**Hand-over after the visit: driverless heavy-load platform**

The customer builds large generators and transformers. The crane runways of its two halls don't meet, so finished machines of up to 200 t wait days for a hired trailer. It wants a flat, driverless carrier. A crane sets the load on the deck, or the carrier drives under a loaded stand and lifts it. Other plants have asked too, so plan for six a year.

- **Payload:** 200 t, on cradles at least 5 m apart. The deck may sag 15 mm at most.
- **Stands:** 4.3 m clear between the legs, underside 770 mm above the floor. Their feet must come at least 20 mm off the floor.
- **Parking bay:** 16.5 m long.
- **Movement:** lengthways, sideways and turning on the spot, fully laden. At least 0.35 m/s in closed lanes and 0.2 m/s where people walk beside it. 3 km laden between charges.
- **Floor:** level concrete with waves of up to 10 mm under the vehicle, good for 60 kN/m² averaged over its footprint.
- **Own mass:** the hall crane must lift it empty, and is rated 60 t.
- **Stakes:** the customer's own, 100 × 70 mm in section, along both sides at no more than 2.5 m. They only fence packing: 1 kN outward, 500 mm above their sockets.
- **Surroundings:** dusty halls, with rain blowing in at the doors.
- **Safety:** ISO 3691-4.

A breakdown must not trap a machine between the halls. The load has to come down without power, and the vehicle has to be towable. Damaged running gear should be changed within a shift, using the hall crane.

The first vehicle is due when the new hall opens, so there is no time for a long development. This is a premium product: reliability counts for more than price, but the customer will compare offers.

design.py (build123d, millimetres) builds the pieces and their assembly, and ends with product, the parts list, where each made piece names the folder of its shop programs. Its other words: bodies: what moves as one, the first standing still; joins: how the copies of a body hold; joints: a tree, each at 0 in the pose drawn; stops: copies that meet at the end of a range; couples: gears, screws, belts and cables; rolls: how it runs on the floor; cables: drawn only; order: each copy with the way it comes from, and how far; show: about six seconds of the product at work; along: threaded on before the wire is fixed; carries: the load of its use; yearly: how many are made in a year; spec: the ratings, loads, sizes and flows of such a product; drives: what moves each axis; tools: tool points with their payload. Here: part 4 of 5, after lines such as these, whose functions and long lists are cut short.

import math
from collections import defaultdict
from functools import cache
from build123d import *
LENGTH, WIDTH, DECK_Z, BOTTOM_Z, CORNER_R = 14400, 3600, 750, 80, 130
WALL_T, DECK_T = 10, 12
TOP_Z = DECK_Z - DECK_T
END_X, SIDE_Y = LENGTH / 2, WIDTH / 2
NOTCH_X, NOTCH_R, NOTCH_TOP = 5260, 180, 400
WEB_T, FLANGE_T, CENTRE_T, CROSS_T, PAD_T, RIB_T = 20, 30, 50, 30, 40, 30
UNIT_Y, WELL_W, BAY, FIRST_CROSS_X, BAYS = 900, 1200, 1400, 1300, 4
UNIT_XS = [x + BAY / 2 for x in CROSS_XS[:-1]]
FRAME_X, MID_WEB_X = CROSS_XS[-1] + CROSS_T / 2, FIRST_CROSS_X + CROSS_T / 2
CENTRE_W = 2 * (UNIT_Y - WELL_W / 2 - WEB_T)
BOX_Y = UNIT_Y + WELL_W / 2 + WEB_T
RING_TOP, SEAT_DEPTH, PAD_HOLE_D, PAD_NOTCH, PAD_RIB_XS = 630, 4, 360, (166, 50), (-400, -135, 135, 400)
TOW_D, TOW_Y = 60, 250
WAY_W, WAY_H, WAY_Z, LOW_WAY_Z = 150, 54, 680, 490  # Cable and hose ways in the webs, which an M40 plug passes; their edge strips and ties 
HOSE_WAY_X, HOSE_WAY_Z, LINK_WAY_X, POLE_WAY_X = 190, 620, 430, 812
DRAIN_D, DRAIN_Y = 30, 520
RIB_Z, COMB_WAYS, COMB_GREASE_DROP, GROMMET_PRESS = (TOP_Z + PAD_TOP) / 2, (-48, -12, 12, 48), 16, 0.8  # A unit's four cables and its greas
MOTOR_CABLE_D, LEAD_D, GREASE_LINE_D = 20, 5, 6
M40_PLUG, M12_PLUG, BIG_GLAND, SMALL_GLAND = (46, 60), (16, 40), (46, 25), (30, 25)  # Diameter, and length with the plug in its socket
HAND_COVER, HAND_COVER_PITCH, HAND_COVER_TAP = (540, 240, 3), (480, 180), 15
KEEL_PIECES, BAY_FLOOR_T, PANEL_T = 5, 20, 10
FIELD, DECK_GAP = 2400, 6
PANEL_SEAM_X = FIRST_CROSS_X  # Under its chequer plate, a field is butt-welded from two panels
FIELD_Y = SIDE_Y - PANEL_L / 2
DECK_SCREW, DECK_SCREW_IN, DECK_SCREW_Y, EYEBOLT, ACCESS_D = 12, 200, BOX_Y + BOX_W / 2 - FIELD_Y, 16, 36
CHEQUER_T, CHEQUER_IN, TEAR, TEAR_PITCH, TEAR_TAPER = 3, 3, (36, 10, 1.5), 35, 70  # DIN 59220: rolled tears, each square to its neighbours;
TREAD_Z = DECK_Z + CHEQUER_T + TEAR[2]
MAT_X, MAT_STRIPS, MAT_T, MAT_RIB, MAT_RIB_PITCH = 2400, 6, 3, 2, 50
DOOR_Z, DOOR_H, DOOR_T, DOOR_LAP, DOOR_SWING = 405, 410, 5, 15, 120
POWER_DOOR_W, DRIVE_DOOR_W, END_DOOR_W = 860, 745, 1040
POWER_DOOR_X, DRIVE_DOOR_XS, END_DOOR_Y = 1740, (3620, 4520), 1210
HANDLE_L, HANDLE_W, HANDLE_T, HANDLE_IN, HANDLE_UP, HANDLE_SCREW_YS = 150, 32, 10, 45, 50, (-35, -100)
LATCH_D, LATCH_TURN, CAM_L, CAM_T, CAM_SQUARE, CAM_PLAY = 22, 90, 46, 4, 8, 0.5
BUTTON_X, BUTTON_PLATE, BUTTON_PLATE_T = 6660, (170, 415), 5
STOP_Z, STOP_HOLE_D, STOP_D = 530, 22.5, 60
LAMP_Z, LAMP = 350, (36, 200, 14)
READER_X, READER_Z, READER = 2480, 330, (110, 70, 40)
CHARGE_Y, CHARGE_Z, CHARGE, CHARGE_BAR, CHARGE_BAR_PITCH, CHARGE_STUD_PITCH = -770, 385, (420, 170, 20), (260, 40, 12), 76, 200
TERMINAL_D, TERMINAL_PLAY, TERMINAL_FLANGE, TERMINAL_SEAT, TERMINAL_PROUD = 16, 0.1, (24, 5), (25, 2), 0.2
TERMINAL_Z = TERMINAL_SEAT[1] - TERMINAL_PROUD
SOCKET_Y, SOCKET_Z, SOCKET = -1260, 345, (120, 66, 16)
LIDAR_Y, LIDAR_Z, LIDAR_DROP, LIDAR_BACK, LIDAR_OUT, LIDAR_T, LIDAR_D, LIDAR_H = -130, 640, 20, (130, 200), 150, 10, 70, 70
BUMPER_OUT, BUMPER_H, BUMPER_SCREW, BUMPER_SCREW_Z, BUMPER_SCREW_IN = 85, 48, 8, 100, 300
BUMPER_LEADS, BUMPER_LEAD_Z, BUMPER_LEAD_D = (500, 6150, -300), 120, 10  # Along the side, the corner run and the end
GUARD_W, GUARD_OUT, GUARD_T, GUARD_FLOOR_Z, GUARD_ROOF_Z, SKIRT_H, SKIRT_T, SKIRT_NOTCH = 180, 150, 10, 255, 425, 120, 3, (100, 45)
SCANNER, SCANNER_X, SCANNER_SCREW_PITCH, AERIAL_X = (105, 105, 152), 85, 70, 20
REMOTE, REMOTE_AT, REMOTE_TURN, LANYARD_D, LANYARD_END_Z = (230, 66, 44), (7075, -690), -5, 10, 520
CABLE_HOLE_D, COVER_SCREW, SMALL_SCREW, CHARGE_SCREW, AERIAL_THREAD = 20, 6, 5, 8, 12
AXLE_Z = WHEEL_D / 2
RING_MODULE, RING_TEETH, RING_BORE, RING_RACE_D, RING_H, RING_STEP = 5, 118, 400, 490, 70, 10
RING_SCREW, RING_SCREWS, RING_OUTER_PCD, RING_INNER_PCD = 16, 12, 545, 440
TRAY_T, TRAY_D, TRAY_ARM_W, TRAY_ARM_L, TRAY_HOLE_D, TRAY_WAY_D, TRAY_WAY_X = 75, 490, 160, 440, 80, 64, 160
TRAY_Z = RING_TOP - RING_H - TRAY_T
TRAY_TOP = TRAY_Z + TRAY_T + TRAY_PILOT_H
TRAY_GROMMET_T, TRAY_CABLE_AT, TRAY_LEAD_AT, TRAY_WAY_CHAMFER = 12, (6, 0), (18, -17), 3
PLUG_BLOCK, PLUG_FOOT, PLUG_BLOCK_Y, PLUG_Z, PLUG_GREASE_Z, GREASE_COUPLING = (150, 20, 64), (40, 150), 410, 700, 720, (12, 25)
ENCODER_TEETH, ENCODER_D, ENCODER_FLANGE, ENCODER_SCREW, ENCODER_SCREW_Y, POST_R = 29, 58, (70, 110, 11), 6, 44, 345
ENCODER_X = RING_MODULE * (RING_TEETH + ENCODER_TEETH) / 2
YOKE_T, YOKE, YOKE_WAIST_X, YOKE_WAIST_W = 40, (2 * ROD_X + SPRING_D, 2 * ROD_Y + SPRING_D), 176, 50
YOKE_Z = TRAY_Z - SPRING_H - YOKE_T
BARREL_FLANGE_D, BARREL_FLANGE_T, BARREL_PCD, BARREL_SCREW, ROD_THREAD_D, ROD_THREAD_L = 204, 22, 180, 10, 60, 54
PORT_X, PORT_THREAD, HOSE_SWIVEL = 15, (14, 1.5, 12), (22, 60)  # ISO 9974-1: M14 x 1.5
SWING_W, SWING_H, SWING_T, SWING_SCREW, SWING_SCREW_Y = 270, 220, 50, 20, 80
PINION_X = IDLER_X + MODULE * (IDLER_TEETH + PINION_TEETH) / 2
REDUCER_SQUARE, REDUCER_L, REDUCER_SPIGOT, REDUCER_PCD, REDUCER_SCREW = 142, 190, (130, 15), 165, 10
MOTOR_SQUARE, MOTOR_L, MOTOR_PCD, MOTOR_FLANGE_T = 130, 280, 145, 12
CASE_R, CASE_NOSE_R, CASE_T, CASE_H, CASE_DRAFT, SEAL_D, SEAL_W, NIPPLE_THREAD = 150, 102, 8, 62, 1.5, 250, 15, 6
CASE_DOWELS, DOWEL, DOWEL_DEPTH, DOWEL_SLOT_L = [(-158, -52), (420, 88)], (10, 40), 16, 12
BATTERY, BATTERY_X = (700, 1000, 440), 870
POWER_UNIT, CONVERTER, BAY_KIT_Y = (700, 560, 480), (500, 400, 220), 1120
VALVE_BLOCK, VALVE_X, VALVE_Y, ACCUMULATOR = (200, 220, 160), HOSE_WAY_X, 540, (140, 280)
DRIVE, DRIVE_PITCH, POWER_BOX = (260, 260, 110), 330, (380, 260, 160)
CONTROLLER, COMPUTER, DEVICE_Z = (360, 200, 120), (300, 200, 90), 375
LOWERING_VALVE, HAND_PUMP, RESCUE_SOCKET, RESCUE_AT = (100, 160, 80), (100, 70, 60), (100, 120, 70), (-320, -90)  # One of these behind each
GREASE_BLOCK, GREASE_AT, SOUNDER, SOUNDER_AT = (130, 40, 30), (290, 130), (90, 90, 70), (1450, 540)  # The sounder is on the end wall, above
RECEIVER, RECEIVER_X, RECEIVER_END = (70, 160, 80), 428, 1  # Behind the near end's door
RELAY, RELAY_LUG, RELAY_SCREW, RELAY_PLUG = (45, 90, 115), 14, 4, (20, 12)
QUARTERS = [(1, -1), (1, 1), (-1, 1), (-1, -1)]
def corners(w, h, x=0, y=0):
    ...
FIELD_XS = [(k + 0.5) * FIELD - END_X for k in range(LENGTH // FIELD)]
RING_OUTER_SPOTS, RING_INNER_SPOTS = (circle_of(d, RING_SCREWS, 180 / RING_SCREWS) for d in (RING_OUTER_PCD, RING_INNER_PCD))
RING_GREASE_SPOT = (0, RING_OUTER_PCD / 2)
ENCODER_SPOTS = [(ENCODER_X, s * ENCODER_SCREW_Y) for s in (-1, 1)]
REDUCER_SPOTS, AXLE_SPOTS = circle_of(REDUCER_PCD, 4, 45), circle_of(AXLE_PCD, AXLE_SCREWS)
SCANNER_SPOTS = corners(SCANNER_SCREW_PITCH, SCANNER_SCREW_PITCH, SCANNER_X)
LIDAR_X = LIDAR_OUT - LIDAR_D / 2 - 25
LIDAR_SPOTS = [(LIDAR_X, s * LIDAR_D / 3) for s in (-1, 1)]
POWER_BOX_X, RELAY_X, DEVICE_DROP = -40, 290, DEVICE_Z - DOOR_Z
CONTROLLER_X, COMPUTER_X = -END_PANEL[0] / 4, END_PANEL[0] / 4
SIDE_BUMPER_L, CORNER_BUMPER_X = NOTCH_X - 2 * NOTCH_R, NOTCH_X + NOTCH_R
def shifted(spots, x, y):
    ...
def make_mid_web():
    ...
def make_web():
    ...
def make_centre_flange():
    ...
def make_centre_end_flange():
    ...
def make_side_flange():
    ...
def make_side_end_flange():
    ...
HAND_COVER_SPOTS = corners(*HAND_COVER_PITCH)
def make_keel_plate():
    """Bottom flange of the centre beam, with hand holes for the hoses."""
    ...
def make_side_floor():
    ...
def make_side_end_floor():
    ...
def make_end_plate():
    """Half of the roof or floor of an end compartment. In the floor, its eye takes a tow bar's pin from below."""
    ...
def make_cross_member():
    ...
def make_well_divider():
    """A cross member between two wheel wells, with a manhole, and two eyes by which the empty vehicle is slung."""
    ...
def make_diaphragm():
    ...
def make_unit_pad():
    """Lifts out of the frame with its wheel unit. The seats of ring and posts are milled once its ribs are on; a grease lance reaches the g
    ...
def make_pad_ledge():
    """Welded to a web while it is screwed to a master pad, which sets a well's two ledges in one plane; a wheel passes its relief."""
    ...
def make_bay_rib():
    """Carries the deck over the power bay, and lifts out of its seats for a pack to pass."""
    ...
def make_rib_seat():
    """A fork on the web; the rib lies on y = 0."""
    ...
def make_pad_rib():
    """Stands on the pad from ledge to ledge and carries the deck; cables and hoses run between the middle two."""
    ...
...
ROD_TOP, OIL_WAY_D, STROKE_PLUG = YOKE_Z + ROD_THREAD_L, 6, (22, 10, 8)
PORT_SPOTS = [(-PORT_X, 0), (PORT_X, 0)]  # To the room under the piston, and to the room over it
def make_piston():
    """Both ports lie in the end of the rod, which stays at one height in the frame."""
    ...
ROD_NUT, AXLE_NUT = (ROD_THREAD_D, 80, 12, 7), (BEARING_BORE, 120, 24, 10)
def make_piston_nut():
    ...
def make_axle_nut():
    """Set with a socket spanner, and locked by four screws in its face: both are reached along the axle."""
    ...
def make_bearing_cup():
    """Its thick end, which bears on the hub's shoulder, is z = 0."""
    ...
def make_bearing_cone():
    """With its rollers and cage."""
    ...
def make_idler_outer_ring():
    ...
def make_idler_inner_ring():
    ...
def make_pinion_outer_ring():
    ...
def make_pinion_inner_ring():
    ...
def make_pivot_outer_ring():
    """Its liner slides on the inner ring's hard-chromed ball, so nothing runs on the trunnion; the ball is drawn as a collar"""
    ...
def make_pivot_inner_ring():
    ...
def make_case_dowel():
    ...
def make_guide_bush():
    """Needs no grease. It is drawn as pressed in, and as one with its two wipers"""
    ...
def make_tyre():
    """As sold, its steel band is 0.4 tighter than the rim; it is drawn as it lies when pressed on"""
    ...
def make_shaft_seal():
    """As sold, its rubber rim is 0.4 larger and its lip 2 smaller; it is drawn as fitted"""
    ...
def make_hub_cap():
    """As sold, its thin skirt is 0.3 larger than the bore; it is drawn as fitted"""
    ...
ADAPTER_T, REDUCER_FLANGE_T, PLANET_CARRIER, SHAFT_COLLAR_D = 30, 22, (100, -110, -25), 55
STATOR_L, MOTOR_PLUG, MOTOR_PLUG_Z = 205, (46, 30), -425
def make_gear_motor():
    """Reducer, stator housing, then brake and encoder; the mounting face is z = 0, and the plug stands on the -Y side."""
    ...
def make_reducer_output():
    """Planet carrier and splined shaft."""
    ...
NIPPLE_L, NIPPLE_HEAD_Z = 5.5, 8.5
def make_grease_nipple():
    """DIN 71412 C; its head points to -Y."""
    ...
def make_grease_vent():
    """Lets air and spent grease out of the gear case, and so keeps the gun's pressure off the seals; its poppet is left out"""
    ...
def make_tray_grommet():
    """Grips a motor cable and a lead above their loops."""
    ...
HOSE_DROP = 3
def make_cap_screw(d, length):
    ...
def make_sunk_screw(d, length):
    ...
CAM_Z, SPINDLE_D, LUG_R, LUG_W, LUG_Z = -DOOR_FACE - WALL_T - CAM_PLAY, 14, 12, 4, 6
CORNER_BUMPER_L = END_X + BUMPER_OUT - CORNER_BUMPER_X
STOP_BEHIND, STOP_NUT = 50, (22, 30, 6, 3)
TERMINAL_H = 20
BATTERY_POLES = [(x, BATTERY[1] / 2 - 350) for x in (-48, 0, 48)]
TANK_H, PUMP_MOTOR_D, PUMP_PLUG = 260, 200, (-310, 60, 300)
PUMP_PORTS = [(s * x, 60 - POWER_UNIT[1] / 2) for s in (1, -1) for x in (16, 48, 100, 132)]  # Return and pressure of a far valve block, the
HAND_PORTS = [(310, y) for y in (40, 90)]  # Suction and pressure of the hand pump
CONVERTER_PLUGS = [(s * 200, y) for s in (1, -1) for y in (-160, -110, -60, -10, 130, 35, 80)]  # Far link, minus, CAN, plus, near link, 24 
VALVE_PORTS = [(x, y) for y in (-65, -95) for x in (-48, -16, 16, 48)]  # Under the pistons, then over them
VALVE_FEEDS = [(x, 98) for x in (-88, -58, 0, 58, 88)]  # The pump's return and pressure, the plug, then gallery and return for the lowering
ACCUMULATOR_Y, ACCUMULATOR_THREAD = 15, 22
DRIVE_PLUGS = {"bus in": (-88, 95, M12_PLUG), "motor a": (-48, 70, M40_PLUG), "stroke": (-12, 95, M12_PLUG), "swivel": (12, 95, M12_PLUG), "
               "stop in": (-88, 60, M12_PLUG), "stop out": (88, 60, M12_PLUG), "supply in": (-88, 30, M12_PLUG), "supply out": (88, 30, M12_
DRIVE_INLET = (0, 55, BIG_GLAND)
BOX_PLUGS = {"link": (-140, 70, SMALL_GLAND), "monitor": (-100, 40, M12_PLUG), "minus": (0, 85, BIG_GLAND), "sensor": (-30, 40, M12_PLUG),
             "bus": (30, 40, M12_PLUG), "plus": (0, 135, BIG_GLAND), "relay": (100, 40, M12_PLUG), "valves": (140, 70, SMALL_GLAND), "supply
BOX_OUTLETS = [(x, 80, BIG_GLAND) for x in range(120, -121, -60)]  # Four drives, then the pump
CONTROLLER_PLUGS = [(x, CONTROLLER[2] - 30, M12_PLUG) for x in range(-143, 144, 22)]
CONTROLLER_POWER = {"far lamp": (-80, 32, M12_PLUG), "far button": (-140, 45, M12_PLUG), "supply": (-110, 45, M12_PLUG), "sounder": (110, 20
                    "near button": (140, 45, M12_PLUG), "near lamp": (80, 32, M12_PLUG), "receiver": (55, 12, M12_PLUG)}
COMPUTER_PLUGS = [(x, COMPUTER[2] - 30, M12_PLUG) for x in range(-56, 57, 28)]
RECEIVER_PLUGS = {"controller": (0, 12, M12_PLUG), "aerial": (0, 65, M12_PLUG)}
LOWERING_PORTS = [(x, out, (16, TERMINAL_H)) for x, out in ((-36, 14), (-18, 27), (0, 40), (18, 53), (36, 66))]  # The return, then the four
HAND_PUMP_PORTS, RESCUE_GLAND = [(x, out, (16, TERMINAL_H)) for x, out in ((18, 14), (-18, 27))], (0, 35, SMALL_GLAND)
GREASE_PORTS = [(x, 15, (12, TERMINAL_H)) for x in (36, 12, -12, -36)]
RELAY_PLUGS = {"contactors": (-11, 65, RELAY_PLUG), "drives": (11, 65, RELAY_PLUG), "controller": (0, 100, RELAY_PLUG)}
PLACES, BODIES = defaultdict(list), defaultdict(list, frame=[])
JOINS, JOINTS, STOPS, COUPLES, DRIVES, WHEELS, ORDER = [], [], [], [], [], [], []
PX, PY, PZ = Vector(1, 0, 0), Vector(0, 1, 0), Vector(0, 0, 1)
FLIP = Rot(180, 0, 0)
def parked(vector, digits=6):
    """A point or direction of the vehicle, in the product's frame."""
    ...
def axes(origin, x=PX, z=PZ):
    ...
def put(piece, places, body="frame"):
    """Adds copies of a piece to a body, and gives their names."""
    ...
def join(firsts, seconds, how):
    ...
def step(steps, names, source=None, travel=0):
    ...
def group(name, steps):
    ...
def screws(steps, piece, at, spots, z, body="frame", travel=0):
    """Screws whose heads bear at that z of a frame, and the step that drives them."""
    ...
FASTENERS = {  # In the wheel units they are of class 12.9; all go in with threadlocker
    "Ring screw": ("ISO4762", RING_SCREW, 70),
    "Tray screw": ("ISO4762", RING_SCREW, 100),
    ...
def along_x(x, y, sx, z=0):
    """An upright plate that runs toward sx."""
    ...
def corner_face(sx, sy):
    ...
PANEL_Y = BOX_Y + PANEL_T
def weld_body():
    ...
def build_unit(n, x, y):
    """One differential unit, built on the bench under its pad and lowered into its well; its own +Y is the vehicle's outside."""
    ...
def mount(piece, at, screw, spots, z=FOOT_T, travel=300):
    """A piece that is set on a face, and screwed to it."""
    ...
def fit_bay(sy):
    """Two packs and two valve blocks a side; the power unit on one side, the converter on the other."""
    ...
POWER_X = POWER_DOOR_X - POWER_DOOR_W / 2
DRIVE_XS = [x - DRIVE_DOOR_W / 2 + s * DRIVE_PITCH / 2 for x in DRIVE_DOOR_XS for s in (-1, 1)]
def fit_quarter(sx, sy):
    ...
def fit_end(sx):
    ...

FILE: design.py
def close_floor():
    """Covers on the keel's hand holes, and plugs in the tow eyes and the bay's drains. Unused threads in the end and bay floors are filled with sealant."""
    for k in range(KEEL_PIECES):
        for s in (-1, 1):
            x = ((2 * k + 1) / KEEL_PIECES - 1) * FRAME_X + s * BAY / 2
            mount("Hand hole cover", Pos(x, 0, BOTTOM_Z) * FLIP, "Cover screw", HAND_COVER_SPOTS, HAND_COVER[2], 50)
    middle = (FRAME_X + END_X - WALL_T) / 2
    holes = [(f"End plate-{2 * n}", "Tow plug", [(sx * middle, sy * TOW_Y)]) for n, (sx, sy) in enumerate(QUARTERS, 1)]
    holes += [(f"Bay floor-{n}", "Drain plug", corners(2 * LINK_WAY_X, 2 * DRAIN_Y, 0, sy * UNIT_Y)) for n, sy in ((1, 1), (2, -1))]
    for floor, piece, spots in holes:
        plugs = put(piece, [Pos(x, y, BOTTOM_Z) * FLIP for x, y in spots])
        join([floor], plugs, "press")
        step(ORDER, plugs, -PZ, 20)


def lay_field(x, sy):
    """Two panels and their chequer plate, welded on the bench and screwed down as one; one field has the mat instead.

    The second field from the middle lies the other way round, so that its seam falls on a rib.
    The joints between the fields are filled with elastic sealant over a foam cord.
    """
    outward, k, built = math.copysign(1, x), abs(x) // FIELD, []
    toward, hand = -outward if k == 1 else outward, "Right" if x * sy > 0 else "Left"
    places = [axes((x - s * FIELD / 2, sy * FIELD_Y, TOP_Z), s * PX) for s in (toward, -toward)]
    wide, narrow = put("Wide deck panel", places[:1]), put(f"{hand} corner panel" if k == 2 else "Narrow deck panel", places[1:])
    join(wide, narrow, "weld")
    step(built, wide)
    step(built, narrow, PZ, 50)
    matted = (x - FIELD / 2, sy) == (MAT_X, -1)
    if not matted:
        tread = TREADS[x, sy] = put(f"{hand} chequer plate" if k == 2 else "Chequer plate", [axes((x, sy * FIELD_Y, DECK_Z), sy * PX)])
        join(tread, wide + narrow, "weld")
        step(built, tread, PZ, 20)
    DECK.extend(wide + narrow if matted else tread)
    step(ORDER, group(f"deck field {x:+.0f} {sy:+d}", built), PZ, 50)
    for at in places:
        screws(ORDER, "Deck screw", at, DECK_SPOTS, DECK_T)
        step(ORDER, put("Eyebolt plug", [at * Pos(*EYEBOLT_SPOTS[0], DECK_T)]), PZ, 20)
    for n in range(MAT_STRIPS * matted):
        u = MAT_X + DECK_GAP / 2 + (n + 0.5) * MAT_W
        strip = put("Mat strip", [along_x(u, -DECK_GAP / 2 - WALL_T, 1, DECK_Z)])
        join(strip, wide if abs(u - places[0].position.X) < PANEL_SEAM_X else narrow, "rests")
        step(ORDER, strip, PZ, 20)


def lay_deck():
    for sy in (1, -1):
        for x in FIELD_XS:
            lay_field(x, sy)
    remote = put("Remote", [Pos(*REMOTE_AT, TREAD_Z) * Rot(0, 0, REMOTE_TURN)])
    join(remote, TREADS[FIELD_XS[-1], -1], "rests")
    step(ORDER, remote, PZ, 50)


UNITS = [(sx * x, sy * UNIT_Y) for sx, sy in QUARTERS for x in UNIT_XS]
CENTRE_WEBS, SIDE_WEBS, SEATS, CORNERS, END_WALLS, LIDAR_BACKS, TREADS, DECK = {}, {}, defaultdict(list), {}, {}, {}, {}, []
weld_body()
for number, spot in enumerate(UNITS, 1):
    build_unit(number, *spot)

for side in (1, -1):
    fit_bay(side)
for quarter in QUARTERS:
    fit_quarter(*quarter)
for end in (1, -1):
    fit_end(end)
close_floor()
lay_deck()



CABLES, BEND = [], 3.4
FEED_D, POLE_D, LINK_D, SUPPLY_D, BUS_D = 28, 30, 16, 10, 8
HOSE_D, PUMP_HOSE_D, PILOT_HOSE_D = 14, 18, 10  # EN 857 2SC, DN 6 and DN 10, and a DN 4 microbore hose
HOSE_BENDS = {HOSE_D: 75, PUMP_HOSE_D: 90, PILOT_HOSE_D: 45}  # Least radius, on the inside of the bend
MOTOR_CABLE, POWER_CABLE, SIGNAL_CABLE, HOSE = "orange rubber", "red rubber", "grey rubber", "black rubber"
GREASE_LINE = "black plastic"
LOOP_YS, LOOP_ZS, LOOP_BEND, LOOP_SIDE = (200, -90), (718, 597), 3.1, 18  # A swivel loop: its start and tip, its upper and lower run, its bends, and a thin line beside it


def stretch(radius, corners, body="frame"):
    """The points and headings of a run that is tied to one body: straight legs, and a bend at each corner."""
    legs = [(b - a).normalized() for a, b in zip(corners, corners[1:])]
    marks = [(corners[0], legs[0])]
    for corner, before, after in zip(corners[1:], legs, legs[1:]):
        if reach := round(radius * math.tan(math.radians(before.get_angle(after)) / 2), 2):
            marks += [(corner - before * reach, before), (corner + after * reach, after)]
    return [[body, parked(p, 2), parked(heading, 4)] for p, heading in [*marks, (corners[-1], legs[-1])]]


def cable(d, finish, corners, *moving, body="frame", bend=BEND):
    """A run on one body; each of moving is a further (body, corners), with a free loop before it."""
    CABLES.append({"d": d, "finish": finish, "through": [mark for on, run in [(body, corners), *moving] for mark in stretch(bend * d, run, on)]})


def hose(d, corners, *moving):
    cable(d, HOSE, corners, *moving, bend=HOSE_BENDS[d] / d + 0.5)


def mirrored(sx, sy):
    """Lays a quarter's route, given from the vehicle's middle outward, into that quarter."""
    return lambda *corners: [Vector(sx * u, sy * v, z) for u, v, z in corners]


def seen_from(at, *corners):
    return [(at * Pos(*corner)).position for corner in corners]


def panel_plug(size, u, z, plug, side=1):
    """Where the cable leaves a plug on the top or, for side -1, the underside of a device in a side beam."""
    x, out, (_, length) = plug
    return u + x, PANEL_Y + out, z + side * (size[1] / 2 + length)


def drive_plug(k, name):
    return panel_plug(DRIVE, DRIVE_XS[k], DEVICE_Z, DRIVE_PLUGS[name])


def box_plug(name):
    return panel_plug(POWER_BOX, POWER_X + POWER_BOX_X, DEVICE_Z, BOX_PLUGS[name])


def box_outlet(n):
    return panel_plug(POWER_BOX, POWER_X + POWER_BOX_X, DEVICE_Z, BOX_OUTLETS[n], -1)


def relay_plug(name):
    return panel_plug(RELAY, POWER_X + RELAY_X, DEVICE_Z, RELAY_PLUGS[name])


def end_plug(size, y, plug):
    x, out, (_, length) = plug
    return FRAME_X + PANEL_T + out, END_DOOR_Y - END_DOOR_W / 2 + y + x, DOOR_Z + size[1] / 2 + length


def controller_plug(n):
    return end_plug(CONTROLLER, CONTROLLER_X, CONTROLLER_PLUGS[n])


def controller_power(name):
    return end_plug(CONTROLLER, CONTROLLER_X, CONTROLLER_POWER[name])


def computer_plug(n):
    return end_plug(COMPUTER, COMPUTER_X, COMPUTER_PLUGS[n])


def receiver_plug(name):
    return end_plug(RECEIVER, RECEIVER_X, RECEIVER_PLUGS[name])


def converter_plug(n):
    """The sockets are laid out alike for both ends."""
    x, y = CONVERTER_PLUGS[n]
    return x, BAY_KIT_Y + y, FLOOR_Z + CONVERTER[2] + TERMINAL_H


def valve_port(spot):
    return VALVE_X + spot[0], VALVE_Y + spot[1], FLOOR_Z + VALVE_BLOCK[2] + TERMINAL_H


def rise(plug, z):
    return [plug, (*plug[:2], z)]


def drop(plug, z):
    return rise(plug, z)[::-1]


FLOOR_Z, FEED_Z, SIGNAL_V, SIGNAL_Z = BOTTOM_Z + BAY_FLOOR_T, BOTTOM_Z + FLANGE_T + FEED_D / 2 + 0.5, SIDE_Y - 25, 567


def wire_to_unit(number, x, y):
    """From the drive and the grease block to a unit's plug block, and from the valve block to the swivels on its piston rod."""
    u, quarter, hand = abs(x), mirrored(math.copysign(1, x), math.copysign(1, y)), math.copysign(1, x * y)
    k, face = UNIT_XS.index(u), PLUG_BLOCK_Y + PLUG_BLOCK[1] / 2
    for n, (name, d, finish) in enumerate((("motor a", MOTOR_CABLE_D, MOTOR_CABLE), ("stroke", LEAD_D, SIGNAL_CABLE), ("swivel", LEAD_D, SIGNAL_CABLE), ("motor b", MOTOR_CABLE_D, MOTOR_CABLE))):
        start, slot = drive_plug(k, name), u + COMB_WAYS[n if k == 1 else 3 - n]
        v, z = (1738, 1753, 1760, 1776)[n if k == 0 else 3 - n], WAY_Z - 40 * (k == 3)
        climb = [(NOTCH_X, v, z), (NOTCH_X + 300, v, WAY_Z)] * (k == 3)
        run = rise(start, start[2] + 12) + [(slot, start[1], WAY_Z)] if k == 1 else rise(start, z) + [(start[0], v, z), *climb, (slot, v, WAY_Z)]
        cable(d, finish, quarter(*run, (slot, BOX_Y - 45, WAY_Z), (slot, BOX_Y - 120, PLUG_Z), (slot, UNIT_Y + face + DRIVE_PLUGS[name][2][1], PLUG_Z)))

    start, z, low = panel_plug(GREASE_BLOCK, POWER_X + GREASE_AT[0], DOOR_Z + GREASE_AT[1], GREASE_PORTS[3 - k]), 621 - 8 * k, WAY_Z - COMB_GREASE_DROP
    run = rise(start, z) + [(u, start[1], z), (u, start[1], low), (u, BOX_Y - 45, low), (u, BOX_Y - 130, PLUG_GREASE_Z), (u, UNIT_Y + face + GREASE_COUPLING[1], PLUG_GREASE_Z)]
    cable(GREASE_LINE_D, GREASE_LINE, quarter(*run))

    for row, (side, _) in enumerate(PORT_SPOTS):
        port, v, z, slot = valve_port(VALVE_PORTS[4 * row + 3 - k]), 151 - 36 * k - 0.6 * hand * side, HOSE_WAY_Z + 8 - 16 * row, u + hand * side
        high, mouth = WAY_Z - HOSE_DROP, ROD_TOP + HOSE_SWIVEL[1]
        run = rise(port, z) + [(port[0], v, z), (u - 450, v, z), (u - 150, v, high), (slot, v, high), (slot, CENTRE_W / 2 + 60, high), (slot, CENTRE_W / 2 + 250, LOOP_ZS[0])]
        hose(HOSE_D, quarter(*run, (slot, UNIT_Y - LOOP_YS[0], LOOP_ZS[0])), (f"swivel {number}", quarter(*drop((slot, UNIT_Y, mouth), mouth + 10))))


def wire_unit(n, x, y):
    """From the plug block down through the slewing ring. The lines lie free from there to the tray's grommets, in loops for the swivel, and hang under the tray in loops for the lift."""
    at, swivel, z = Pos(x, y) * Rot(0, 0, 0 if y > 0 else 180), f"swivel {n}", YOKE_Z - 10
    (start, tip), (upper, lower), face = LOOP_YS, LOOP_ZS, PLUG_BLOCK_Y - PLUG_BLOCK[1] / 2
    middle, beside = lower + LOOP_BEND * MOTOR_CABLE_D + 1, COMB_WAYS[3] - LOOP_SIDE

    def from_block(slot, height, plug, to):
        end = face - plug[1]
        return seen_from(at, (slot, end, height), (slot, end - 20, height), (to, start + 20, upper), (to, start, upper))

    for s, half in ((1, at), (-1, at * Rot(0, 0, 180))):
        socket, top = (PINION_X, SWING_W / 2 + MOTOR_PLUG_Z), AXLE_Z + MOTOR_SQUARE / 2 + MOTOR_PLUG[1]
        slot = s * COMB_WAYS[3]
        loop = seen_from(at, (slot, tip, middle), (slot, tip, lower)) + seen_from(half * Pos(TRAY_WAY_X, 0) * Pos(*TRAY_CABLE_AT), (0, 0, lower), (0, 0, z), (72, 0, z))
        cable(MOTOR_CABLE_D, MOTOR_CABLE, from_block(slot, PLUG_Z, M40_PLUG, slot), (swivel, loop), (f"rocker {n}", seen_from(half, (*socket, top + 10), (*socket, top))), bend=LOOP_BEND)
    grip, plug_z = (TRAY_WAY_X + TRAY_LEAD_AT[0], TRAY_LEAD_AT[1]), TRAY_Z + TRAY_T - ENCODER_L - 10
    loop = [(beside, tip - LOOP_SIDE, middle), (beside, tip - LOOP_SIDE, lower - 8), (*grip, lower - 8), (*grip, plug_z - 25), *drop((ENCODER_X, 0, plug_z), plug_z - 25)]
    cable(LEAD_D, SIGNAL_CABLE, from_block(COMB_WAYS[2], PLUG_Z, M12_PLUG, beside), (swivel, seen_from(at, *loop)))
    stroke = drop((0, STROKE_PLUG[0], ROD_TOP + STROKE_PLUG[2]), TRAY_TOP)
    cable(LEAD_D, SIGNAL_CABLE, from_block(COMB_WAYS[1], PLUG_Z, M12_PLUG, COMB_WAYS[1])[:2], (swivel, seen_from(at, *stroke)))
    cable(GREASE_LINE_D, GREASE_LINE, seen_from(at, (0, face - GREASE_COUPLING[1], PLUG_GREASE_Z), *drop((*RING_GREASE_SPOT, RING_TOP), PLUG_GREASE_Z)))


def wire_power(sx, sy):
    """A quarter's pack, drive feeds, link to the converter and valve block."""
    quarter, half = mirrored(sx, sy), mirrored(sx, 1)
    for (x, y), name, d, finish, v in zip(BATTERY_POLES, ("plus", "monitor", "minus"), (POLE_D, BUS_D, POLE_D), (POWER_CABLE, SIGNAL_CABLE, HOSE), (1665, 1570, 1615)):
        pole, plug, slot = (BATTERY_X + x, UNIT_Y + y, FLOOR_Z + BATTERY[2] + TERMINAL_H), box_plug(name), POLE_WAY_X + x
        z = WAY_Z + (3 if d == POLE_D else -20)
        cable(d, finish, quarter(*rise(pole, z), (slot, BOX_Y - 150, z), (slot, v, z), *drop(plug, z)))
    for k, v in enumerate((1610, 1690, 1725, 1760)):
        start, inlet = box_outlet(k), panel_plug(DRIVE, DRIVE_XS[k], DEVICE_Z, DRIVE_INLET, -1)
        run = [(start[0] + 1.4 * (v - start[1]), v, FEED_Z), (inlet[0] - 1.4 * (v - inlet[1]), v, FEED_Z)] * (k > 0)
        cable(FEED_D, POWER_CABLE, quarter(*rise(start, FEED_Z), *run, *drop(inlet, FEED_Z)))

    slot, plug, start = LINK_WAY_X - 30, box_plug("link"), converter_plug(4 if sy > 0 else 0)
    run = quarter((slot, 1670, LOW_WAY_Z), (600, 1670, LOW_WAY_Z), (900, 1670, 610), *drop(plug, 610))
    cable(LINK_D, POWER_CABLE, half(*rise(start, LOW_WAY_Z), (slot, start[1], LOW_WAY_Z)) + run)

    port, slot, plug = valve_port(VALVE_FEEDS[2]), LINK_WAY_X - 10, box_plug("valves")
    run = rise(port, 400) + [(slot, port[1], 400), (slot, BOX_Y - 250, 400), (slot, BOX_Y - 70, LOW_WAY_Z), (slot, 1630, LOW_WAY_Z)]
    cable(BUS_D, SIGNAL_CABLE, quarter(*run, (700, 1630, LOW_WAY_Z), (900, 1545, 590), (plug[0] - 40, 1545, 600), *drop(plug, 600)))
    for n in (0, 1):
        x, y = PUMP_PORTS[n + 2 * (sy < 0)]
        run = rise((x, -BAY_KIT_Y - y, FLOOR_Z + TANK_H + TERMINAL_H), LOW_WAY_Z) + [(x, 500 - 10 * n, LOW_WAY_Z)] * (sy > 0)
        hose(PUMP_HOSE_D, half(*run) + quarter(*drop(valve_port(VALVE_FEEDS[n]), LOW_WAY_Z)))


def wire_rescue():
    """The four galleries and one return to the lowering valve, the hand pump to the power unit, and the rescue sockets to the converter."""
    port_of = lambda size, port, hand=1: panel_plug(size, POWER_X + RESCUE_AT[0], DOOR_Z + RESCUE_AT[1], (hand * port[0], *port[1:]))
    low, high, over = LOW_WAY_Z - 20, LOW_WAY_Z + 5, LOW_WAY_Z + 50
    for (sx, sy, feed, slot), port in zip(((1, -1, 4, 46), (1, -1, 3, 33), (1, 1, 3, 20), (-1, 1, 3, 20), (-1, -1, 3, 33)), LOWERING_PORTS):
        start, end, u, z = valve_port(VALVE_FEEDS[feed]), port_of(LOWERING_VALVE, port), LINK_WAY_X + slot, 375 - 25 * (feed - 3)
        climb = [(u, VALVE_Y, z), (u, VALVE_Y - 180, low)] if sy > 0 else [(u, BOX_Y - 250, z), (u, BOX_Y - 70, low)]
        run = rise(start, z) + [(u, start[1], z), *climb]
        hose(PILOT_HOSE_D, mirrored(sx, sy)(*run) + mirrored(1, -1)((sx * u, end[1], low), *drop(end, low)))
    for (x, y), port, slot in zip(HAND_PORTS, HAND_PUMP_PORTS, (46, 33)):
        start, end, u = (x, BAY_KIT_Y + y, FLOOR_Z + TANK_H + TERMINAL_H), port_of(HAND_PUMP, port, -1), LINK_WAY_X + slot
        hose(PILOT_HOSE_D, mirrored(-1, -1)(*rise(start, over), (u, start[1], over), (u, BOX_Y - 220, over), (u, BOX_Y - 70, high), (u, end[1], high), *drop(end, high)))
    start, end, u = converter_plug(6), port_of(RESCUE_SOCKET, RESCUE_GLAND), LINK_WAY_X + 40
    for sx in (1, -1):
        cable(LINK_D, POWER_CABLE, mirrored(sx, 1)(*rise(start, LOW_WAY_Z), (u, start[1], LOW_WAY_Z), (u, end[1], LOW_WAY_Z), *drop(end, LOW_WAY_Z)))


def wire_quarter(sx, sy):
    """A quarter's bus, 24 V supply, lamp and stop circuit."""
    quarter, end, hand = mirrored(sx, sy), mirrored(sx, sx), sx * sy

    def to_wall(u, z, high):
        v = SIDE_Y - 150
        return [(u, v, high), (u, v, z), (u, SIDE_Y, z)]

    def to_controller(n, x, z):
        plug = controller_plug(-1 - n if hand > 0 else n)
        return end((x, plug[1] + hand * 150, z), *drop(plug, z))

    for k in range(1, len(DRIVE_XS)):
        for line, d in (("bus", BUS_D), ("stop", BUS_D), ("supply", SUPPLY_D)):
            cable(d, SIGNAL_CABLE, quarter(*rise(drive_plug(k - 1, f"{line} out"), 585), *drop(drive_plug(k, f"{line} in"), 585)))
    cable(SUPPLY_D, SIGNAL_CABLE, quarter(*rise(box_plug("supply"), 585), *drop(drive_plug(0, "supply in"), 585)))
    start = drive_plug(3, "bus out")
    cable(BUS_D, SIGNAL_CABLE, quarter(*rise(start, 585), (FRAME_X + 130, start[1], 585)) + to_controller(0, FRAME_X + 130, 585))
    cable(BUS_D, SIGNAL_CABLE, quarter(*rise(box_plug("bus"), 615), (POWER_X + 150, 1650, 615), (2700, 1650, 615), (2800, 1650, 585), *drop(drive_plug(0, "bus in"), 585)))
    start = box_plug("sensor")
    cable(LEAD_D, SIGNAL_CABLE, quarter(*rise(start, 565), (start[0], 1710, 565), *to_wall(READER_X, READER_Z, 565)))

    cable(BUS_D, SIGNAL_CABLE, quarter(*rise(relay_plug("contactors"), 580), *drop(box_plug("relay"), 580)))
    cable(BUS_D, SIGNAL_CABLE, quarter(*rise(relay_plug("drives"), 590), *drop(drive_plug(0, "stop in"), 590)))
    start = relay_plug("controller")
    run = rise(start, 470) + [(start[0], SIGNAL_V, 470), (start[0], SIGNAL_V, 597), (FRAME_X + 100, SIGNAL_V, 597)]
    cable(BUS_D, SIGNAL_CABLE, quarter(*run) + to_controller(1, FRAME_X + 150, 597))
    for name, v, z, back in (("button", SIDE_Y - 105, STOP_Z, STOP_BEHIND), ("lamp", SIDE_Y - 180, LAMP_Z, 0)):
        plug = controller_power(f"{'near' if hand > 0 else 'far'} {name}")
        cable(LEAD_D, SIGNAL_CABLE, end(*rise(plug, SIGNAL_Z)) + quarter((plug[0], v, SIGNAL_Z), (BUTTON_X, v, SIGNAL_Z), (BUTTON_X, v, z), (BUTTON_X, SIDE_Y + BUTTON_PLATE_T - back, z)))
    for n, (u, z) in enumerate(zip(BUMPER_LEADS[:2], (608, 617)), 2):
        v, x = SIDE_Y - 22 - 38 * (n - 2), FRAME_X + 130 + 15 * n
        cable(LEAD_D, SIGNAL_CABLE, quarter((u, SIDE_Y, BUMPER_LEAD_Z), (u, v, BUMPER_LEAD_Z), (u, v, z), (FRAME_X + 110, v, z)) + to_controller(n, x, z))
    corner, (low, high) = corner_face(sx, sy), CORNER_HOLE_ZS
    cable(BUS_D, SIGNAL_CABLE, seen_from(corner, (SCANNER_X - SCANNER[0] / 2, 0, low), (-90, 0, low), (-90, 0, 628)) + to_controller(4, FRAME_X + 190, 628))
    plug = receiver_plug("aerial") if sx == sy == RECEIVER_END else computer_plug(4 if hand > 0 else 3)
    run = seen_from(corner, (AERIAL_X, 0, GUARD_ROOF_Z), (AERIAL_X, 0, high), (-60, 0, high), (-60, 0, 640))
    cable(LEAD_D, HOSE, run + end((plug[0] + 60, plug[1], 640), *drop(plug, 640)))


def wire_end(sx):
    end, half = mirrored(sx, sx), mirrored(sx, 1)
    inside = lambda x, y, z, high: [(x, y, z), (END_X - 70, y, z), (END_X - 70, y, high)]
    behind = lambda plug, x, z: rise(plug, z) + [(FRAME_X + x, plug[1], z)]
    cable(BUS_D, SIGNAL_CABLE, end(*behind(controller_plug(8), 40, 576), *drop(computer_plug(0), 576)))
    cable(LEAD_D, SIGNAL_CABLE, end(*inside(END_X, BUMPER_LEADS[2], BUMPER_LEAD_Z, 570), (END_X - 70, controller_plug(5)[1], 570), *drop(controller_plug(5), 570)))
    cable(BUS_D, SIGNAL_CABLE, end(*inside(END_X - 30, SOCKET_Y, SOCKET_Z, 655), *drop(computer_plug(1), 655)))
    cable(LEAD_D, SIGNAL_CABLE, end(*rise(controller_power("sounder"), 600), (FRAME_X + 85, SOUNDER_AT[0], 600), (FRAME_X + 85, *SOUNDER_AT), (END_X, *SOUNDER_AT)))
    if sx == RECEIVER_END:
        cable(BUS_D, SIGNAL_CABLE, end(*rise(controller_power("receiver"), 615), *drop(receiver_plug("controller"), 615)))
    z = LIDAR_Z + LIDAR_T + CABLE_HOLE_D
    cable(BUS_D, SIGNAL_CABLE, end((END_X + LIDAR_X - LIDAR_D / 2, LIDAR_Y, z), (END_X - 70, LIDAR_Y, z), *drop(computer_plug(2), z)))

    def to_converter(n, y, z):
        """Along the centre beam, and out between pack and valve block."""
        u, plug = LINK_WAY_X - 30 + 25 * n, converter_plug(n)
        return half((FIRST_CROSS_X - 100, y, z), (POLE_WAY_X, y, LOW_WAY_Z), (u, y, LOW_WAY_Z), (u, plug[1], LOW_WAY_Z), *drop(plug, LOW_WAY_Z))

    for n, s in ((3, 1), (1, -1)):
        x, y, z = END_X + TERMINAL_Z - TERMINAL_FLANGE[1] - CHARGE_SCREW, CHARGE_Y + CHARGE_STUD_PITCH / 2, CHARGE_Z + s * CHARGE_BAR_PITCH / 2
        cable(LINK_D, POWER_CABLE if s > 0 else HOSE, end((x, y, z), (END_X - 150, y, z)) + half((END_X - 150, 30 * s, z)) + to_converter(n, 30 * s, z))
    cable(BUS_D, SIGNAL_CABLE, end(*behind(controller_plug(6), 40, 576)) + half((FRAME_X + 40, 0, 576)) + to_converter(2, 0, 576))
    start, plug, u, z = controller_power("supply"), converter_plug(5), LINK_WAY_X + 32, LOW_WAY_Z + 17
    run = half((start[0], 15, 606), (FIRST_CROSS_X - 100, 15, 606), (POLE_WAY_X, 15, z), (u, 15, z), (u, plug[1], z), *drop(plug, z))
    cable(SUPPLY_D, POWER_CABLE, end(*rise(start, 606)) + run)
    return end(*behind(controller_plug(7), 40, 590), (FRAME_X + 40, 0, 590))


for number, spot in enumerate(UNITS, 1):
    wire_to_unit(number, *spot)
    wire_unit(number, *spot)
for quarter in QUARTERS:
    wire_power(*quarter)
    wire_quarter(*quarter)
wire_rescue()
near_half, far_half = wire_end(1), wire_end(-1)
cable(BUS_D, "yellow rubber", near_half + far_half[::-1])  # The safety link between the two controllers

# The pump's feed, from behind the first quarter's stop contactors.
pump, pump_slot = (-PUMP_PLUG[0], BAY_KIT_Y + PUMP_PLUG[1], FLOOR_Z + PUMP_PLUG[2]), LINK_WAY_X - 56
to_box = [(pump_slot, BOX_Y - 150, LOW_WAY_Z), (pump_slot, 1720, LOW_WAY_Z), (700, 1720, LOW_WAY_Z), (700, 1720, FEED_Z)]
cable(FEED_D, POWER_CABLE, mirrored(*QUARTERS[0])(*rise(pump, LOW_WAY_Z + 15), *to_box, *drop(box_outlet(4), FEED_Z)))

# The remote's lanyard hangs over the deck's edge.
eye = (Pos(*REMOTE_AT, TREAD_Z) * Rot(0, 0, REMOTE_TURN) * Pos(REMOTE[0] / 2, 0, REMOTE[2] / 2)).position
cable(LANYARD_D, "white plastic", [eye, Vector(END_X + 2.5 * LANYARD_D, eye.Y, eye.Z), Vector(END_X + 2.5 * LANYARD_D, eye.Y, LANYARD_END_Z)])


# ======== Pieces

BLUE, DECK_GREY, MACHINE_GREY = "#1743c4 paint", "#4d5a70 paint", "#33373c paint"
S355, S235 = "structural steel S355", "mild steel S235"


def made(material, finish, *names):
    return {name: {"folder": name.lower().replace(" ", "_"), "material": material, "finish": finish} for name in names}


def tapped(d, pitch, spots, z0, z1, male=False):
    return [{"male": male, "d": d, "pitch": pitch, "from": [x, y, z0], "to": [x, y, z1]} for x, y in spots]


def bought(name, grams, finish, material="steel", threads=None):
    return {"bought": name, "grams": grams, "finish": finish, "material": material, **({"threads": threads} if threads else {})}


def heavy_screw(name, pitch, grams):
    _, d, length = FASTENERS[name]
    return bought(f"socket head cap screw DIN 912 M{d} x {length}, 12.9", grams, "blackened steel", threads=tapped(d, pitch, AXIS, 0, -length, True))


AXIS = [(0, 0)]
RING = "four-point ball slewing bearing 600 x 400 x 70, sealed, outer gear m5 z118, with pilots and a grease port in the outer ring's face"
CYLINDER = "double-acting hydraulic cylinder 125/90 x 100, 20 MPa, piloted flange, ports in the rod, with stroke sensor and hose-burst valve"
GEARMOTOR = "servo gear motor 48 V 3 kW 3000 rpm with spring brake 15 N m (24 V 20 W), safety encoder and size 142 planetary reducer 50:1, 1100 N m peak, 12 kN radial, splined shaft"
PIVOT = "maintenance-free spherical plain bearing GE 70 UK-2RS, 70 x 105 x 49, PTFE fabric on hard chrome, sealed"
ENCODER = f"absolute multi-turn CAN encoder 24 V 1 W with measuring pinion m{RING_MODULE} z{ENCODER_TEETH}"
HINGE, HANDLE = "cabinet hinge 80 x 56 with 120 degree stop", "quarter-turn lever latch 150 x 32 with detent"
TREAD = f"hot-rolled chequer plate DIN 59220 T, S235, {CHEQUER_T} mm, cut to {CHEQUER[0]:.0f} x {CHEQUER[1]:.0f}"
EDGE = f"safety bumper {BUMPER_OUT} x {BUMPER_H} on aluminium rail, 24 V, "

PIECES = {
    **made(S355, BLUE, "Keel plate", "Diaphragm", "Mid web", "Web", "Centre flange", "Centre end flange", "Cross member", "Well divider", "Unit pad", "Pad ledge", "Stop post", "Pad rib", "Bay rib", "Rib seat", "Bay floor"),
    **made(S355, BLUE, "Side floor", "Side end floor", "Side flange", "Side end flange", "End plate", "Power panel", "Drive panel", "End panel"),
    **made(S355, BLUE, "Middle wall", "Door wall", "Button wall", "Charging wall", "End door wall", "Power door", "Drive door", "End door"),
    **made(S235, BLUE, "Corner", "Stake pocket", "Pocket floor", "Guard floor", "Guard roof", "Guard side", "Guard front", "Lidar back", "Lidar shelf", "Lidar gusset", "Hatch", "Button plate", "Hand hole cover"),
    **made(S235, "black paint", "Notch liner"),
    **made(S355, DECK_GREY, "Wide deck panel", "Narrow deck panel", "Right corner panel", "Left corner panel"),
    **made("rubber NBR", "black rubber", "Mat strip"),
    **made("aluminium 5052-H32", "white paint", "Instruction plate", "Rating plate"),
    **made("phenolic laminate", "black plastic", "Charging plate"),
    **made("brass C260", "brass", "Charging bar"),
    **made("brass C360", "brass", "Terminal bush"),
    **made(S355, MACHINE_GREY, "Tray", "Upper carrier", "Lower carrier", "Swing wall", "Cheek", "Rocker stop"),
    **made("hardened shaft steel", "chrome", "Guide rod"),
    **made("alloy steel 42CrMo4", "steel", "Stub axle", "Idler pin"),
    **made("alloy steel 42CrMo4", "blackened steel", "Hub"),
    **made("steel C45", "blackened steel", "Rim"),
    **made("case-hardening steel 16MnCr5", "steel", "Idler", "Pinion"),
    **made("aluminium A356", "aluminium", "Gear case"),
    **{name: {"bought": f"{standard} M{d}x{length}"} for name, (standard, d, length) in FASTENERS.items()},
    "Axle screw": heavy_screw("Axle screw", 2.5, 245),
    "Pad screw": heavy_screw("Pad screw", 3, 390),
    "Ring outer": bought(RING, 36000, "blackened steel", threads=tapped(RING_SCREW, 2, RING_OUTER_SPOTS, RING_H, RING_H - 40)),
    "Ring inner": bought(RING, 29000, "blackened steel", threads=tapped(RING_SCREW, 2, RING_INNER_SPOTS, 0, 40)),
    "Encoder": bought(ENCODER, 600, "aluminium", "aluminium", tapped(6, 1, shifted(ENCODER_SPOTS, -ENCODER_X, 0), 0, ENCODER_FLANGE[2])),
    "Encoder pinion": bought(ENCODER, 300, "black plastic", "PA6"),
    "Pivot outer ring": bought(PIVOT, 800, "steel"),
    "Pivot inner ring": bought(PIVOT, 750, "chrome"),
    "Hose swivel": bought("ball-bearing hose swivel DN 6, M14x1.5, 35 MPa", 150, "zinc steel", threads=tapped(*PORT_THREAD[:2], AXIS, -PORT_THREAD[2], 0, True)),
    "Plug block": bought("bulkhead with two M40 hybrid couplings, two M12 couplings and a grease coupling", 1500, "aluminium", "aluminium"),
    "Spring stack": bought("disc spring stack, 2 x DIN 2093 A 140 between two hardened thrust washers", 1950, "blackened steel", "spring steel"),
    "Guide bush": bought("self-lubricating flanged guide bush 75 x 85 x 90, bronze with graphite plugs, a wiper in each end", 1200, "bronze", "bronze"),
    "Cylinder barrel": bought(CYLINDER, 17000, "black paint"),
    "Piston": bought(CYLINDER, 19000, "chrome", threads=tapped(ROD_THREAD_D, 2, AXIS, YOKE_Z + ROD_THREAD_L, YOKE_Z + YOKE_T - 6, True) + tapped(*PORT_THREAD[:2], PORT_SPOTS, ROD_TOP, ROD_TOP - PORT_THREAD[2] - 2)),
    "Piston nut": bought("locknut KMK 12, M60x2, with locking insert", 180, "steel", threads=tapped(ROD_NUT[0], 2, AXIS, 0, ROD_NUT[2])),
    "Axle nut": bought("precision locknut M90x2, 120 x 24, with four axial locking screws", 850, "steel", threads=tapped(AXLE_NUT[0], 2, AXIS, 0, AXLE_NUT[2])),
    "Bearing cup": bought("taper roller bearing 32018, 90 x 140 x 32", 520, "steel"),
    "Bearing cone": bought("taper roller bearing 32018, 90 x 140 x 32", 1200, "steel"),
    "Idler outer ring": bought("double-row cylindrical roller bearing NNF 5008, 40 x 68 x 38", 240, "steel"),
    "Idler inner ring": bought("double-row cylindrical roller bearing NNF 5008, 40 x 68 x 38", 300, "steel"),
    "Pinion outer ring": bought("deep-groove ball bearing 6011, 55 x 90 x 18", 180, "steel"),
    "Pinion inner ring": bought("deep-groove ball bearing 6011, 55 x 90 x 18", 210, "steel"),
    "Case dowel": {"bought": f"ISO2338 {DOWEL[0]}x{DOWEL[1]}"},
    "Tyre": bought("polyurethane press-on tyre 400/280-305 on a steel band, 10 t", 36000, "#b5651d plastic", "polyurethane"),
    "Shaft seal": bought("radial shaft seal 220 x 250 x 15", 250, "black rubber", "rubber NBR"),
    "Hub cap": bought("press-in hub cap 140", 350, "zinc steel"),

    "Gear motor": bought(GEARMOTOR, 30000, "black paint", threads=tapped(REDUCER_SCREW, 1.5, REDUCER_SPOTS, 0, -REDUCER_FLANGE_T)),
    "Reducer output": bought(GEARMOTOR, 6000, "steel"),
    "Grease nipple": bought("grease nipple DIN 71412 C M6, 90 degrees", 8, "zinc steel", threads=tapped(NIPPLE_THREAD, 1, AXIS, -NIPPLE_L, 0, True)),
    "Grease vent": bought("grease relief fitting M6, opens at 0.3 bar", 3, "zinc steel", threads=tapped(NIPPLE_THREAD, 1, AXIS, -NIPPLE_L, 0, True)),
    "Tray grommet": bought("slit cable grommet 64 for lines of 20 and 5 mm", 40, "black rubber", "rubber EPDM"),
    "Cable comb": bought("slit cable grommet 150 x 54 for lines of 20, 20, 6, 5 and 5 mm", 200, "black rubber", "rubber EPDM"),
    "Hose comb": bought("slit cable grommet 150 x 54 for two hoses of 14 mm", 200, "black rubber", "rubber EPDM"),
    "Power door seal": bought(f"self-adhesive EPDM sponge strip 8 x 5, cut for a door of {POWER_DOOR_W} x {DOOR_H}", 50, "black rubber", "rubber EPDM"),
    "Drive door seal": bought(f"self-adhesive EPDM sponge strip 8 x 5, cut for a door of {DRIVE_DOOR_W} x {DOOR_H}", 45, "black rubber", "rubber EPDM"),
    "End door seal": bought(f"self-adhesive EPDM sponge strip 8 x 5, cut for a door of {END_DOOR_W} x {DOOR_H}", 57, "black rubber", "rubber EPDM"),
    "Tow plug": bought("push-in rubber plug 60", 65, "black rubber", "rubber EPDM"),
    "Drain plug": bought("push-in rubber plug 30", 18, "black rubber", "rubber EPDM"),
    "Eyebolt plug": bought("flush screw plug M16 x 12 with hexagon socket", 2, "black plastic", "PA6", tapped(EYEBOLT, 2, AXIS, 0, -DECK_T, True)),
    "Chequer plate": bought(TREAD, 103000, DECK_GREY, S235),
    "Right chequer plate": bought(TREAD + ", right corner rounded", 103000, DECK_GREY, S235),
    "Left chequer plate": bought(TREAD + ", left corner rounded", 103000, DECK_GREY, S235),
    "Hinge base": bought(HINGE, 155, "chrome", "zinc"),
    "Hinge leaf": bought(HINGE, 90, "chrome", "zinc"),
    "Handle plate": bought(HANDLE, 200, "chrome", "zinc", tapped(5, 0.8, [(0, y) for y in HANDLE_SCREW_YS], 0, HANDLE_T - 1)),
    "Handle": bought(HANDLE, 150, "chrome", "zinc", tapped(5, 0.8, AXIS, CAM_Z - CAM_T + 0.3, CAM_Z + 10)),
    "Latch cam": bought("latch cam 46 for an 8 mm square", 30, "zinc steel"),
    "Side bumper": bought(EDGE + f"{SIDE_BUMPER_L:.0f} long", 11000, "black rubber", "aluminium"),
    "Right bumper": bought(EDGE + f"{CORNER_BUMPER_L:.0f} long, mitred right", 4100, "black rubber", "aluminium"),
    "Left bumper": bought(EDGE + f"{CORNER_BUMPER_L:.0f} long, mitred left", 4100, "black rubber", "aluminium"),
    "End bumper": bought(EDGE + f"{WIDTH + 2 * BUMPER_OUT} long, mitred", 8400, "black rubber", "aluminium"),
    "Stop button": bought("emergency stop button 60 mm, 22 mm neck, two NC contacts 24 V 4 A", 110, "red plastic", "PA6", tapped(22, 1, AXIS, -BUTTON_PLATE_T - 10, -1, True)),
    "Button nut": bought("panel nut M22x1", 6, "black plastic", "PA6", tapped(22, 1, AXIS, 0, STOP_NUT[2])),
    "Lamp": bought("LED warning lamp strip 24 V 3 W, green, amber and red", 90, "white plastic", "PC"),
    "Side sensor": bought("ultrasonic distance sensor 24 V 1 W", 250, "#1743c4 plastic", "ABS"),
    "Service socket": bought("service socket plate, Ethernet and pendant, 24 V", 180, "black plastic", "PA6"),
    "Scanner": bought("safety laser scanner 275 degrees, 24 V 7 W", 1200, "black plastic", "aluminium", tapped(5, 0.8, shifted(SCANNER_SPOTS, -SCANNER_X, 0), 0, 12)),
    "Aerial": bought("stud-mount Wi-Fi aerial M12", 60, "black plastic", "brass", tapped(12, 1.75, AXIS, -GUARD_T, 0, True)),
    "Lidar": bought("navigation lidar 24 V 7 W", 270, "#1d4fa8 paint", "aluminium", tapped(5, 0.8, shifted(LIDAR_SPOTS, -LIDAR_X, 0), 0, 12)),
    "Cable bush": bought("push-in cable grommet 20 for cables to 8 mm", 5, "black rubber", "rubber EPDM"),
    "Remote": bought("radio remote control with stop button", 450, "orange plastic", "PA6"),
    "Battery": bought("LiFePO4 battery pack 51.2 V 500 Ah for 600 A, 1400 A for 10 s, with BMS, 630 A fuse, protection and thermistors", 320000, "#2f8f4e paint"),
    "Power unit": bought("hydraulic power unit 48 V 7.5 kW, 20 L/min, 80 L tank, filled", 210000, "#5b6168 paint"),
    "Converter": bought("DC converter 48 to 24 V 2 kW with six fused outlets, brake release terminals, charge contactors and CAN", 35000, "aluminium", "aluminium"),
    "Valve block": bought("lift valve block 20 MPa, proportional 48 V 80 W, CAN, with hand overrides, one normally closed seat valve, and behind it a common gallery with relief valve, pressure sensor and four cocks locked open", 48000, "zinc steel", threads=tapped(ACCUMULATOR_THREAD, 1.5, [(0, ACCUMULATOR_Y)], VALVE_BLOCK[2], VALVE_BLOCK[2] - 22)),
    "Accumulator": bought("diaphragm accumulator 2 L, 25 MPa, M22x1.5", 7000, "black paint", threads=tapped(ACCUMULATOR_THREAD, 1.5, AXIS, -16, 0, True)),
    "Lowering valve": bought("lockable four-way lowering valve 25 MPa on a four-section geared flow divider, 1.5% apart at most", 7000, "zinc steel"),
    "Hand pump": bought("hydraulic hand pump 10 cm3, 20 MPa, with check valves", 2800, "zinc steel"),
    "Rescue socket": bought("two-pole inlet 24 V 50 A with key switch and 40 A fuse", 600, "#d9b310 plastic", "PA6"),
    "Sounder": bought("warning sounder 24 V 6 W, 110 dB, two tones, IP66, with gasket and cable entry in its base", 400, "red plastic", "ABS"),
    "Radio receiver": bought("safety radio receiver for the remote, 2.4 GHz, 24 V 5 W, CAN, two stop contacts, ISO 13849-1 category 3 PL d", 700, "#2a2d31 plastic", "PA6"),
    "Grease block": bought("grease nipple block, four ways", 900, "zinc steel"),
    "Servo drive": bought("dual servo drive 48 V, 2 x 80 A, 200 A peak, safety CAN, STO, safely limited speed, 24 V 10 W logic, brake outputs with release input", 6500, "#2a2d31 paint", "aluminium"),
    "Power box": bought("power box 48 V with 630 A fuse, isolator, precharge, two 800 A contactors with mirror contacts, five 200 A fuses, 60 A link fuse, pump starter, valve outlet, 24 V 12 A outlet and CAN", 17000, "#c9ccd0 paint"),
    "Controller": bought("vehicle and safety controller 24 V 20 W, CAN", 3500, "#d9b310 paint", "aluminium"),
    "Computer": bought("navigation computer 24 V 40 W with IMU and radio", 3200, "#2a2d31 paint", "aluminium"),
    "Safety relay": bought("certified two-channel safety relay 24 V 3 W, ISO 13849-1 category 4 PL e, four force-guided 6 A contacts and a feedback contact", 350, "#d9b310 plastic", "PA6"),
}


def make_fastener(name):
    standard, d, length = FASTENERS[name]
    return (make_cap_screw if standard == "ISO4762" else make_sunk_screw)(d, length)


def every(link, value):
    return {f"{link} {n}": value for n in range(1, len(UNITS) + 1)}


if __name__ == "__main__":
    assembly = Compound(children=[
        *[at * make_keel_plate() for at in PLACES["Keel plate"]],  # Keel plate
        *[at * make_diaphragm() for at in PLACES["Diaphragm"]],  # Diaphragm
        *[at * make_mid_web() for at in PLACES["Mid web"]],  # Mid web
        *[at * make_web() for at in PLACES["Web"]],  # Web
        *[at * make_centre_flange() for at in PLACES["Centre flange"]],  # Centre flange
        *[at * make_centre_end_flange() for at in PLACES["Centre end flange"]],  # Centre end flange
        *[at * make_cross_member() for at in PLACES["Cross member"]],  # Cross member
        *[at * make_well_divider() for at in PLACES["Well divider"]],  # Well divider
        *[at * make_unit_pad() for at in PLACES["Unit pad"]],  # Unit pad
        *[at * make_pad_ledge() for at in PLACES["Pad ledge"]],  # Pad ledge
        *[at * make_fastener("Pad screw") for at in PLACES["Pad screw"]],  # Pad screw
        *[at * make_stop_post() for at in PLACES["Stop post"]],  # Stop post
        *[at * make_pad_rib() for at in PLACES["Pad rib"]],  # Pad rib
        *[at * make_bay_floor() for at in PLACES["Bay floor"]],  # Bay floor
        *[at * make_bay_rib() for at in PLACES["Bay rib"]],  # Bay rib
        *[at * make_rib_seat() for at in PLACES["Rib seat"]],  # Rib seat
        *[at * make_notch_liner() for at in PLACES["Notch liner"]],  # Notch liner
        *[at * make_power_panel() for at in PLACES["Power panel"]],  # Power panel
        *[at * make_drive_panel() for at in PLACES["Drive panel"]],  # Drive panel
        *[at * make_side_floor() for at in PLACES["Side floor"]],  # Side floor
        *[at * make_side_end_floor() for at in PLACES["Side end floor"]],  # Side end floor
        *[at * make_side_flange() for at in PLACES["Side flange"]],  # Side flange
        *[at * make_side_end_flange() for at in PLACES["Side end flange"]],  # Side end flange
        *[at * make_end_plate() for at in PLACES["End plate"]],  # End plate
        *[at * make_end_panel() for at in PLACES["End panel"]],  # End panel
        *[at * make_middle_wall() for at in PLACES["Middle wall"]],  # Middle wall
        *[at * make_door_wall() for at in PLACES["Door wall"]],  # Door wall
        *[at * make_button_wall() for at in PLACES["Button wall"]],  # Button wall
        *[at * make_stake_pocket() for at in PLACES["Stake pocket"]],  # Stake pocket
        *[at * make_pocket_floor() for at in PLACES["Pocket floor"]],  # Pocket floor
        *[at * make_charging_wall() for at in PLACES["Charging wall"]],  # Charging wall
        *[at * make_end_door_wall() for at in PLACES["End door wall"]],  # End door wall
        *[at * make_lidar_back() for at in PLACES["Lidar back"]],  # Lidar back
        *[at * make_lidar_shelf() for at in PLACES["Lidar shelf"]],  # Lidar shelf
        *[at * make_lidar_gusset() for at in PLACES["Lidar gusset"]],  # Lidar gusset
        *[at * make_corner() for at in PLACES["Corner"]],  # Corner
        *[at * make_guard_floor() for at in PLACES["Guard floor"]],  # Guard floor
        *[at * make_guard_side() for at in PLACES["Guard side"]],  # Guard side
        *[at * make_guard_roof() for at in PLACES["Guard roof"]],  # Guard roof
        *[at * make_lower_carrier() for at in PLACES["Lower carrier"]],  # Lower carrier
        *[at * make_guide_bush() for at in PLACES["Guide bush"]],  # Guide bush
        *[at * make_grease_nipple() for at in PLACES["Grease nipple"]],  # Grease nipple
        *[at * make_grease_vent() for at in PLACES["Grease vent"]],  # Grease vent
        *[at * make_swing_wall() for at in PLACES["Swing wall"]],  # Swing wall
        *[at * make_pivot_outer_ring() for at in PLACES["Pivot outer ring"]],  # Pivot outer ring
        *[at * make_pivot_inner_ring() for at in PLACES["Pivot inner ring"]],  # Pivot inner ring
        *[at * make_cheek() for at in PLACES["Cheek"]],  # Cheek
        *[at * make_stub_axle() for at in PLACES["Stub axle"]],  # Stub axle
        *[at * make_fastener("Axle screw") for at in PLACES["Axle screw"]],  # Axle screw
        *[at * make_rocker_stop() for at in PLACES["Rocker stop"]],  # Rocker stop
        *[at * make_fastener("Swing screw") for at in PLACES["Swing screw"]],  # Swing screw
        *[at * make_gear_motor() for at in PLACES["Gear motor"]],  # Gear motor
        *[at * make_reducer_output() for at in PLACES["Reducer output"]],  # Reducer output
        *[at * make_fastener("Reducer screw") for at in PLACES["Reducer screw"]],  # Reducer screw
        *[at * make_pinion() for at in PLACES["Pinion"]],  # Pinion
        *[at * make_pinion_inner_ring() for at in PLACES["Pinion inner ring"]],  # Pinion inner ring
        *[at * make_pinion_outer_ring() for at in PLACES["Pinion outer ring"]],  # Pinion outer ring
        *[at * make_idler_pin() for at in PLACES["Idler pin"]],  # Idler pin
        *[at * make_idler() for at in PLACES["Idler"]],  # Idler
        *[at * make_idler_inner_ring() for at in PLACES["Idler inner ring"]],  # Idler inner ring
        *[at * make_idler_outer_ring() for at in PLACES["Idler outer ring"]],  # Idler outer ring
        *[at * make_hub() for at in PLACES["Hub"]],  # Hub
        *[at * make_rim() for at in PLACES["Rim"]],  # Rim
        *[at * make_fastener("Rim screw") for at in PLACES["Rim screw"]],  # Rim screw
        *[at * make_tyre() for at in PLACES["Tyre"]],  # Tyre
        *[at * make_bearing_cup() for at in PLACES["Bearing cup"]],  # Bearing cup
        *[at * make_bearing_cone() for at in PLACES["Bearing cone"]],  # Bearing cone
        *[at * make_gear_case() for at in PLACES["Gear case"]],  # Gear case
        *[at * make_case_dowel() for at in PLACES["Case dowel"]],  # Case dowel
        *[at * make_shaft_seal() for at in PLACES["Shaft seal"]],  # Shaft seal
        *[at * make_hub_cap() for at in PLACES["Hub cap"]],  # Hub cap
        *[at * make_fastener("Case screw") for at in PLACES["Case screw"]],  # Case screw
        *[at * make_axle_nut() for at in PLACES["Axle nut"]],  # Axle nut
        *[at * make_cylinder_barrel() for at in PLACES["Cylinder barrel"]],  # Cylinder barrel
        *[at * make_piston() for at in PLACES["Piston"]],  # Piston
        *[at * make_fastener("Barrel screw") for at in PLACES["Barrel screw"]],  # Barrel screw
        *[at * make_guide_rod() for at in PLACES["Guide rod"]],  # Guide rod
        *[at * make_upper_carrier() for at in PLACES["Upper carrier"]],  # Upper carrier
        *[at * make_piston_nut() for at in PLACES["Piston nut"]],  # Piston nut
        *[at * make_spring_stack() for at in PLACES["Spring stack"]],  # Spring stack
        *[at * make_tray() for at in PLACES["Tray"]],  # Tray
        *[at * make_encoder() for at in PLACES["Encoder"]],  # Encoder
        *[at * make_encoder_pinion() for at in PLACES["Encoder pinion"]],  # Encoder pinion
        *[at * make_ring_outer() for at in PLACES["Ring outer"]],  # Ring outer
        *[at * make_ring_inner() for at in PLACES["Ring inner"]],  # Ring inner
        *[at * make_tray_grommet() for at in PLACES["Tray grommet"]],  # Tray grommet
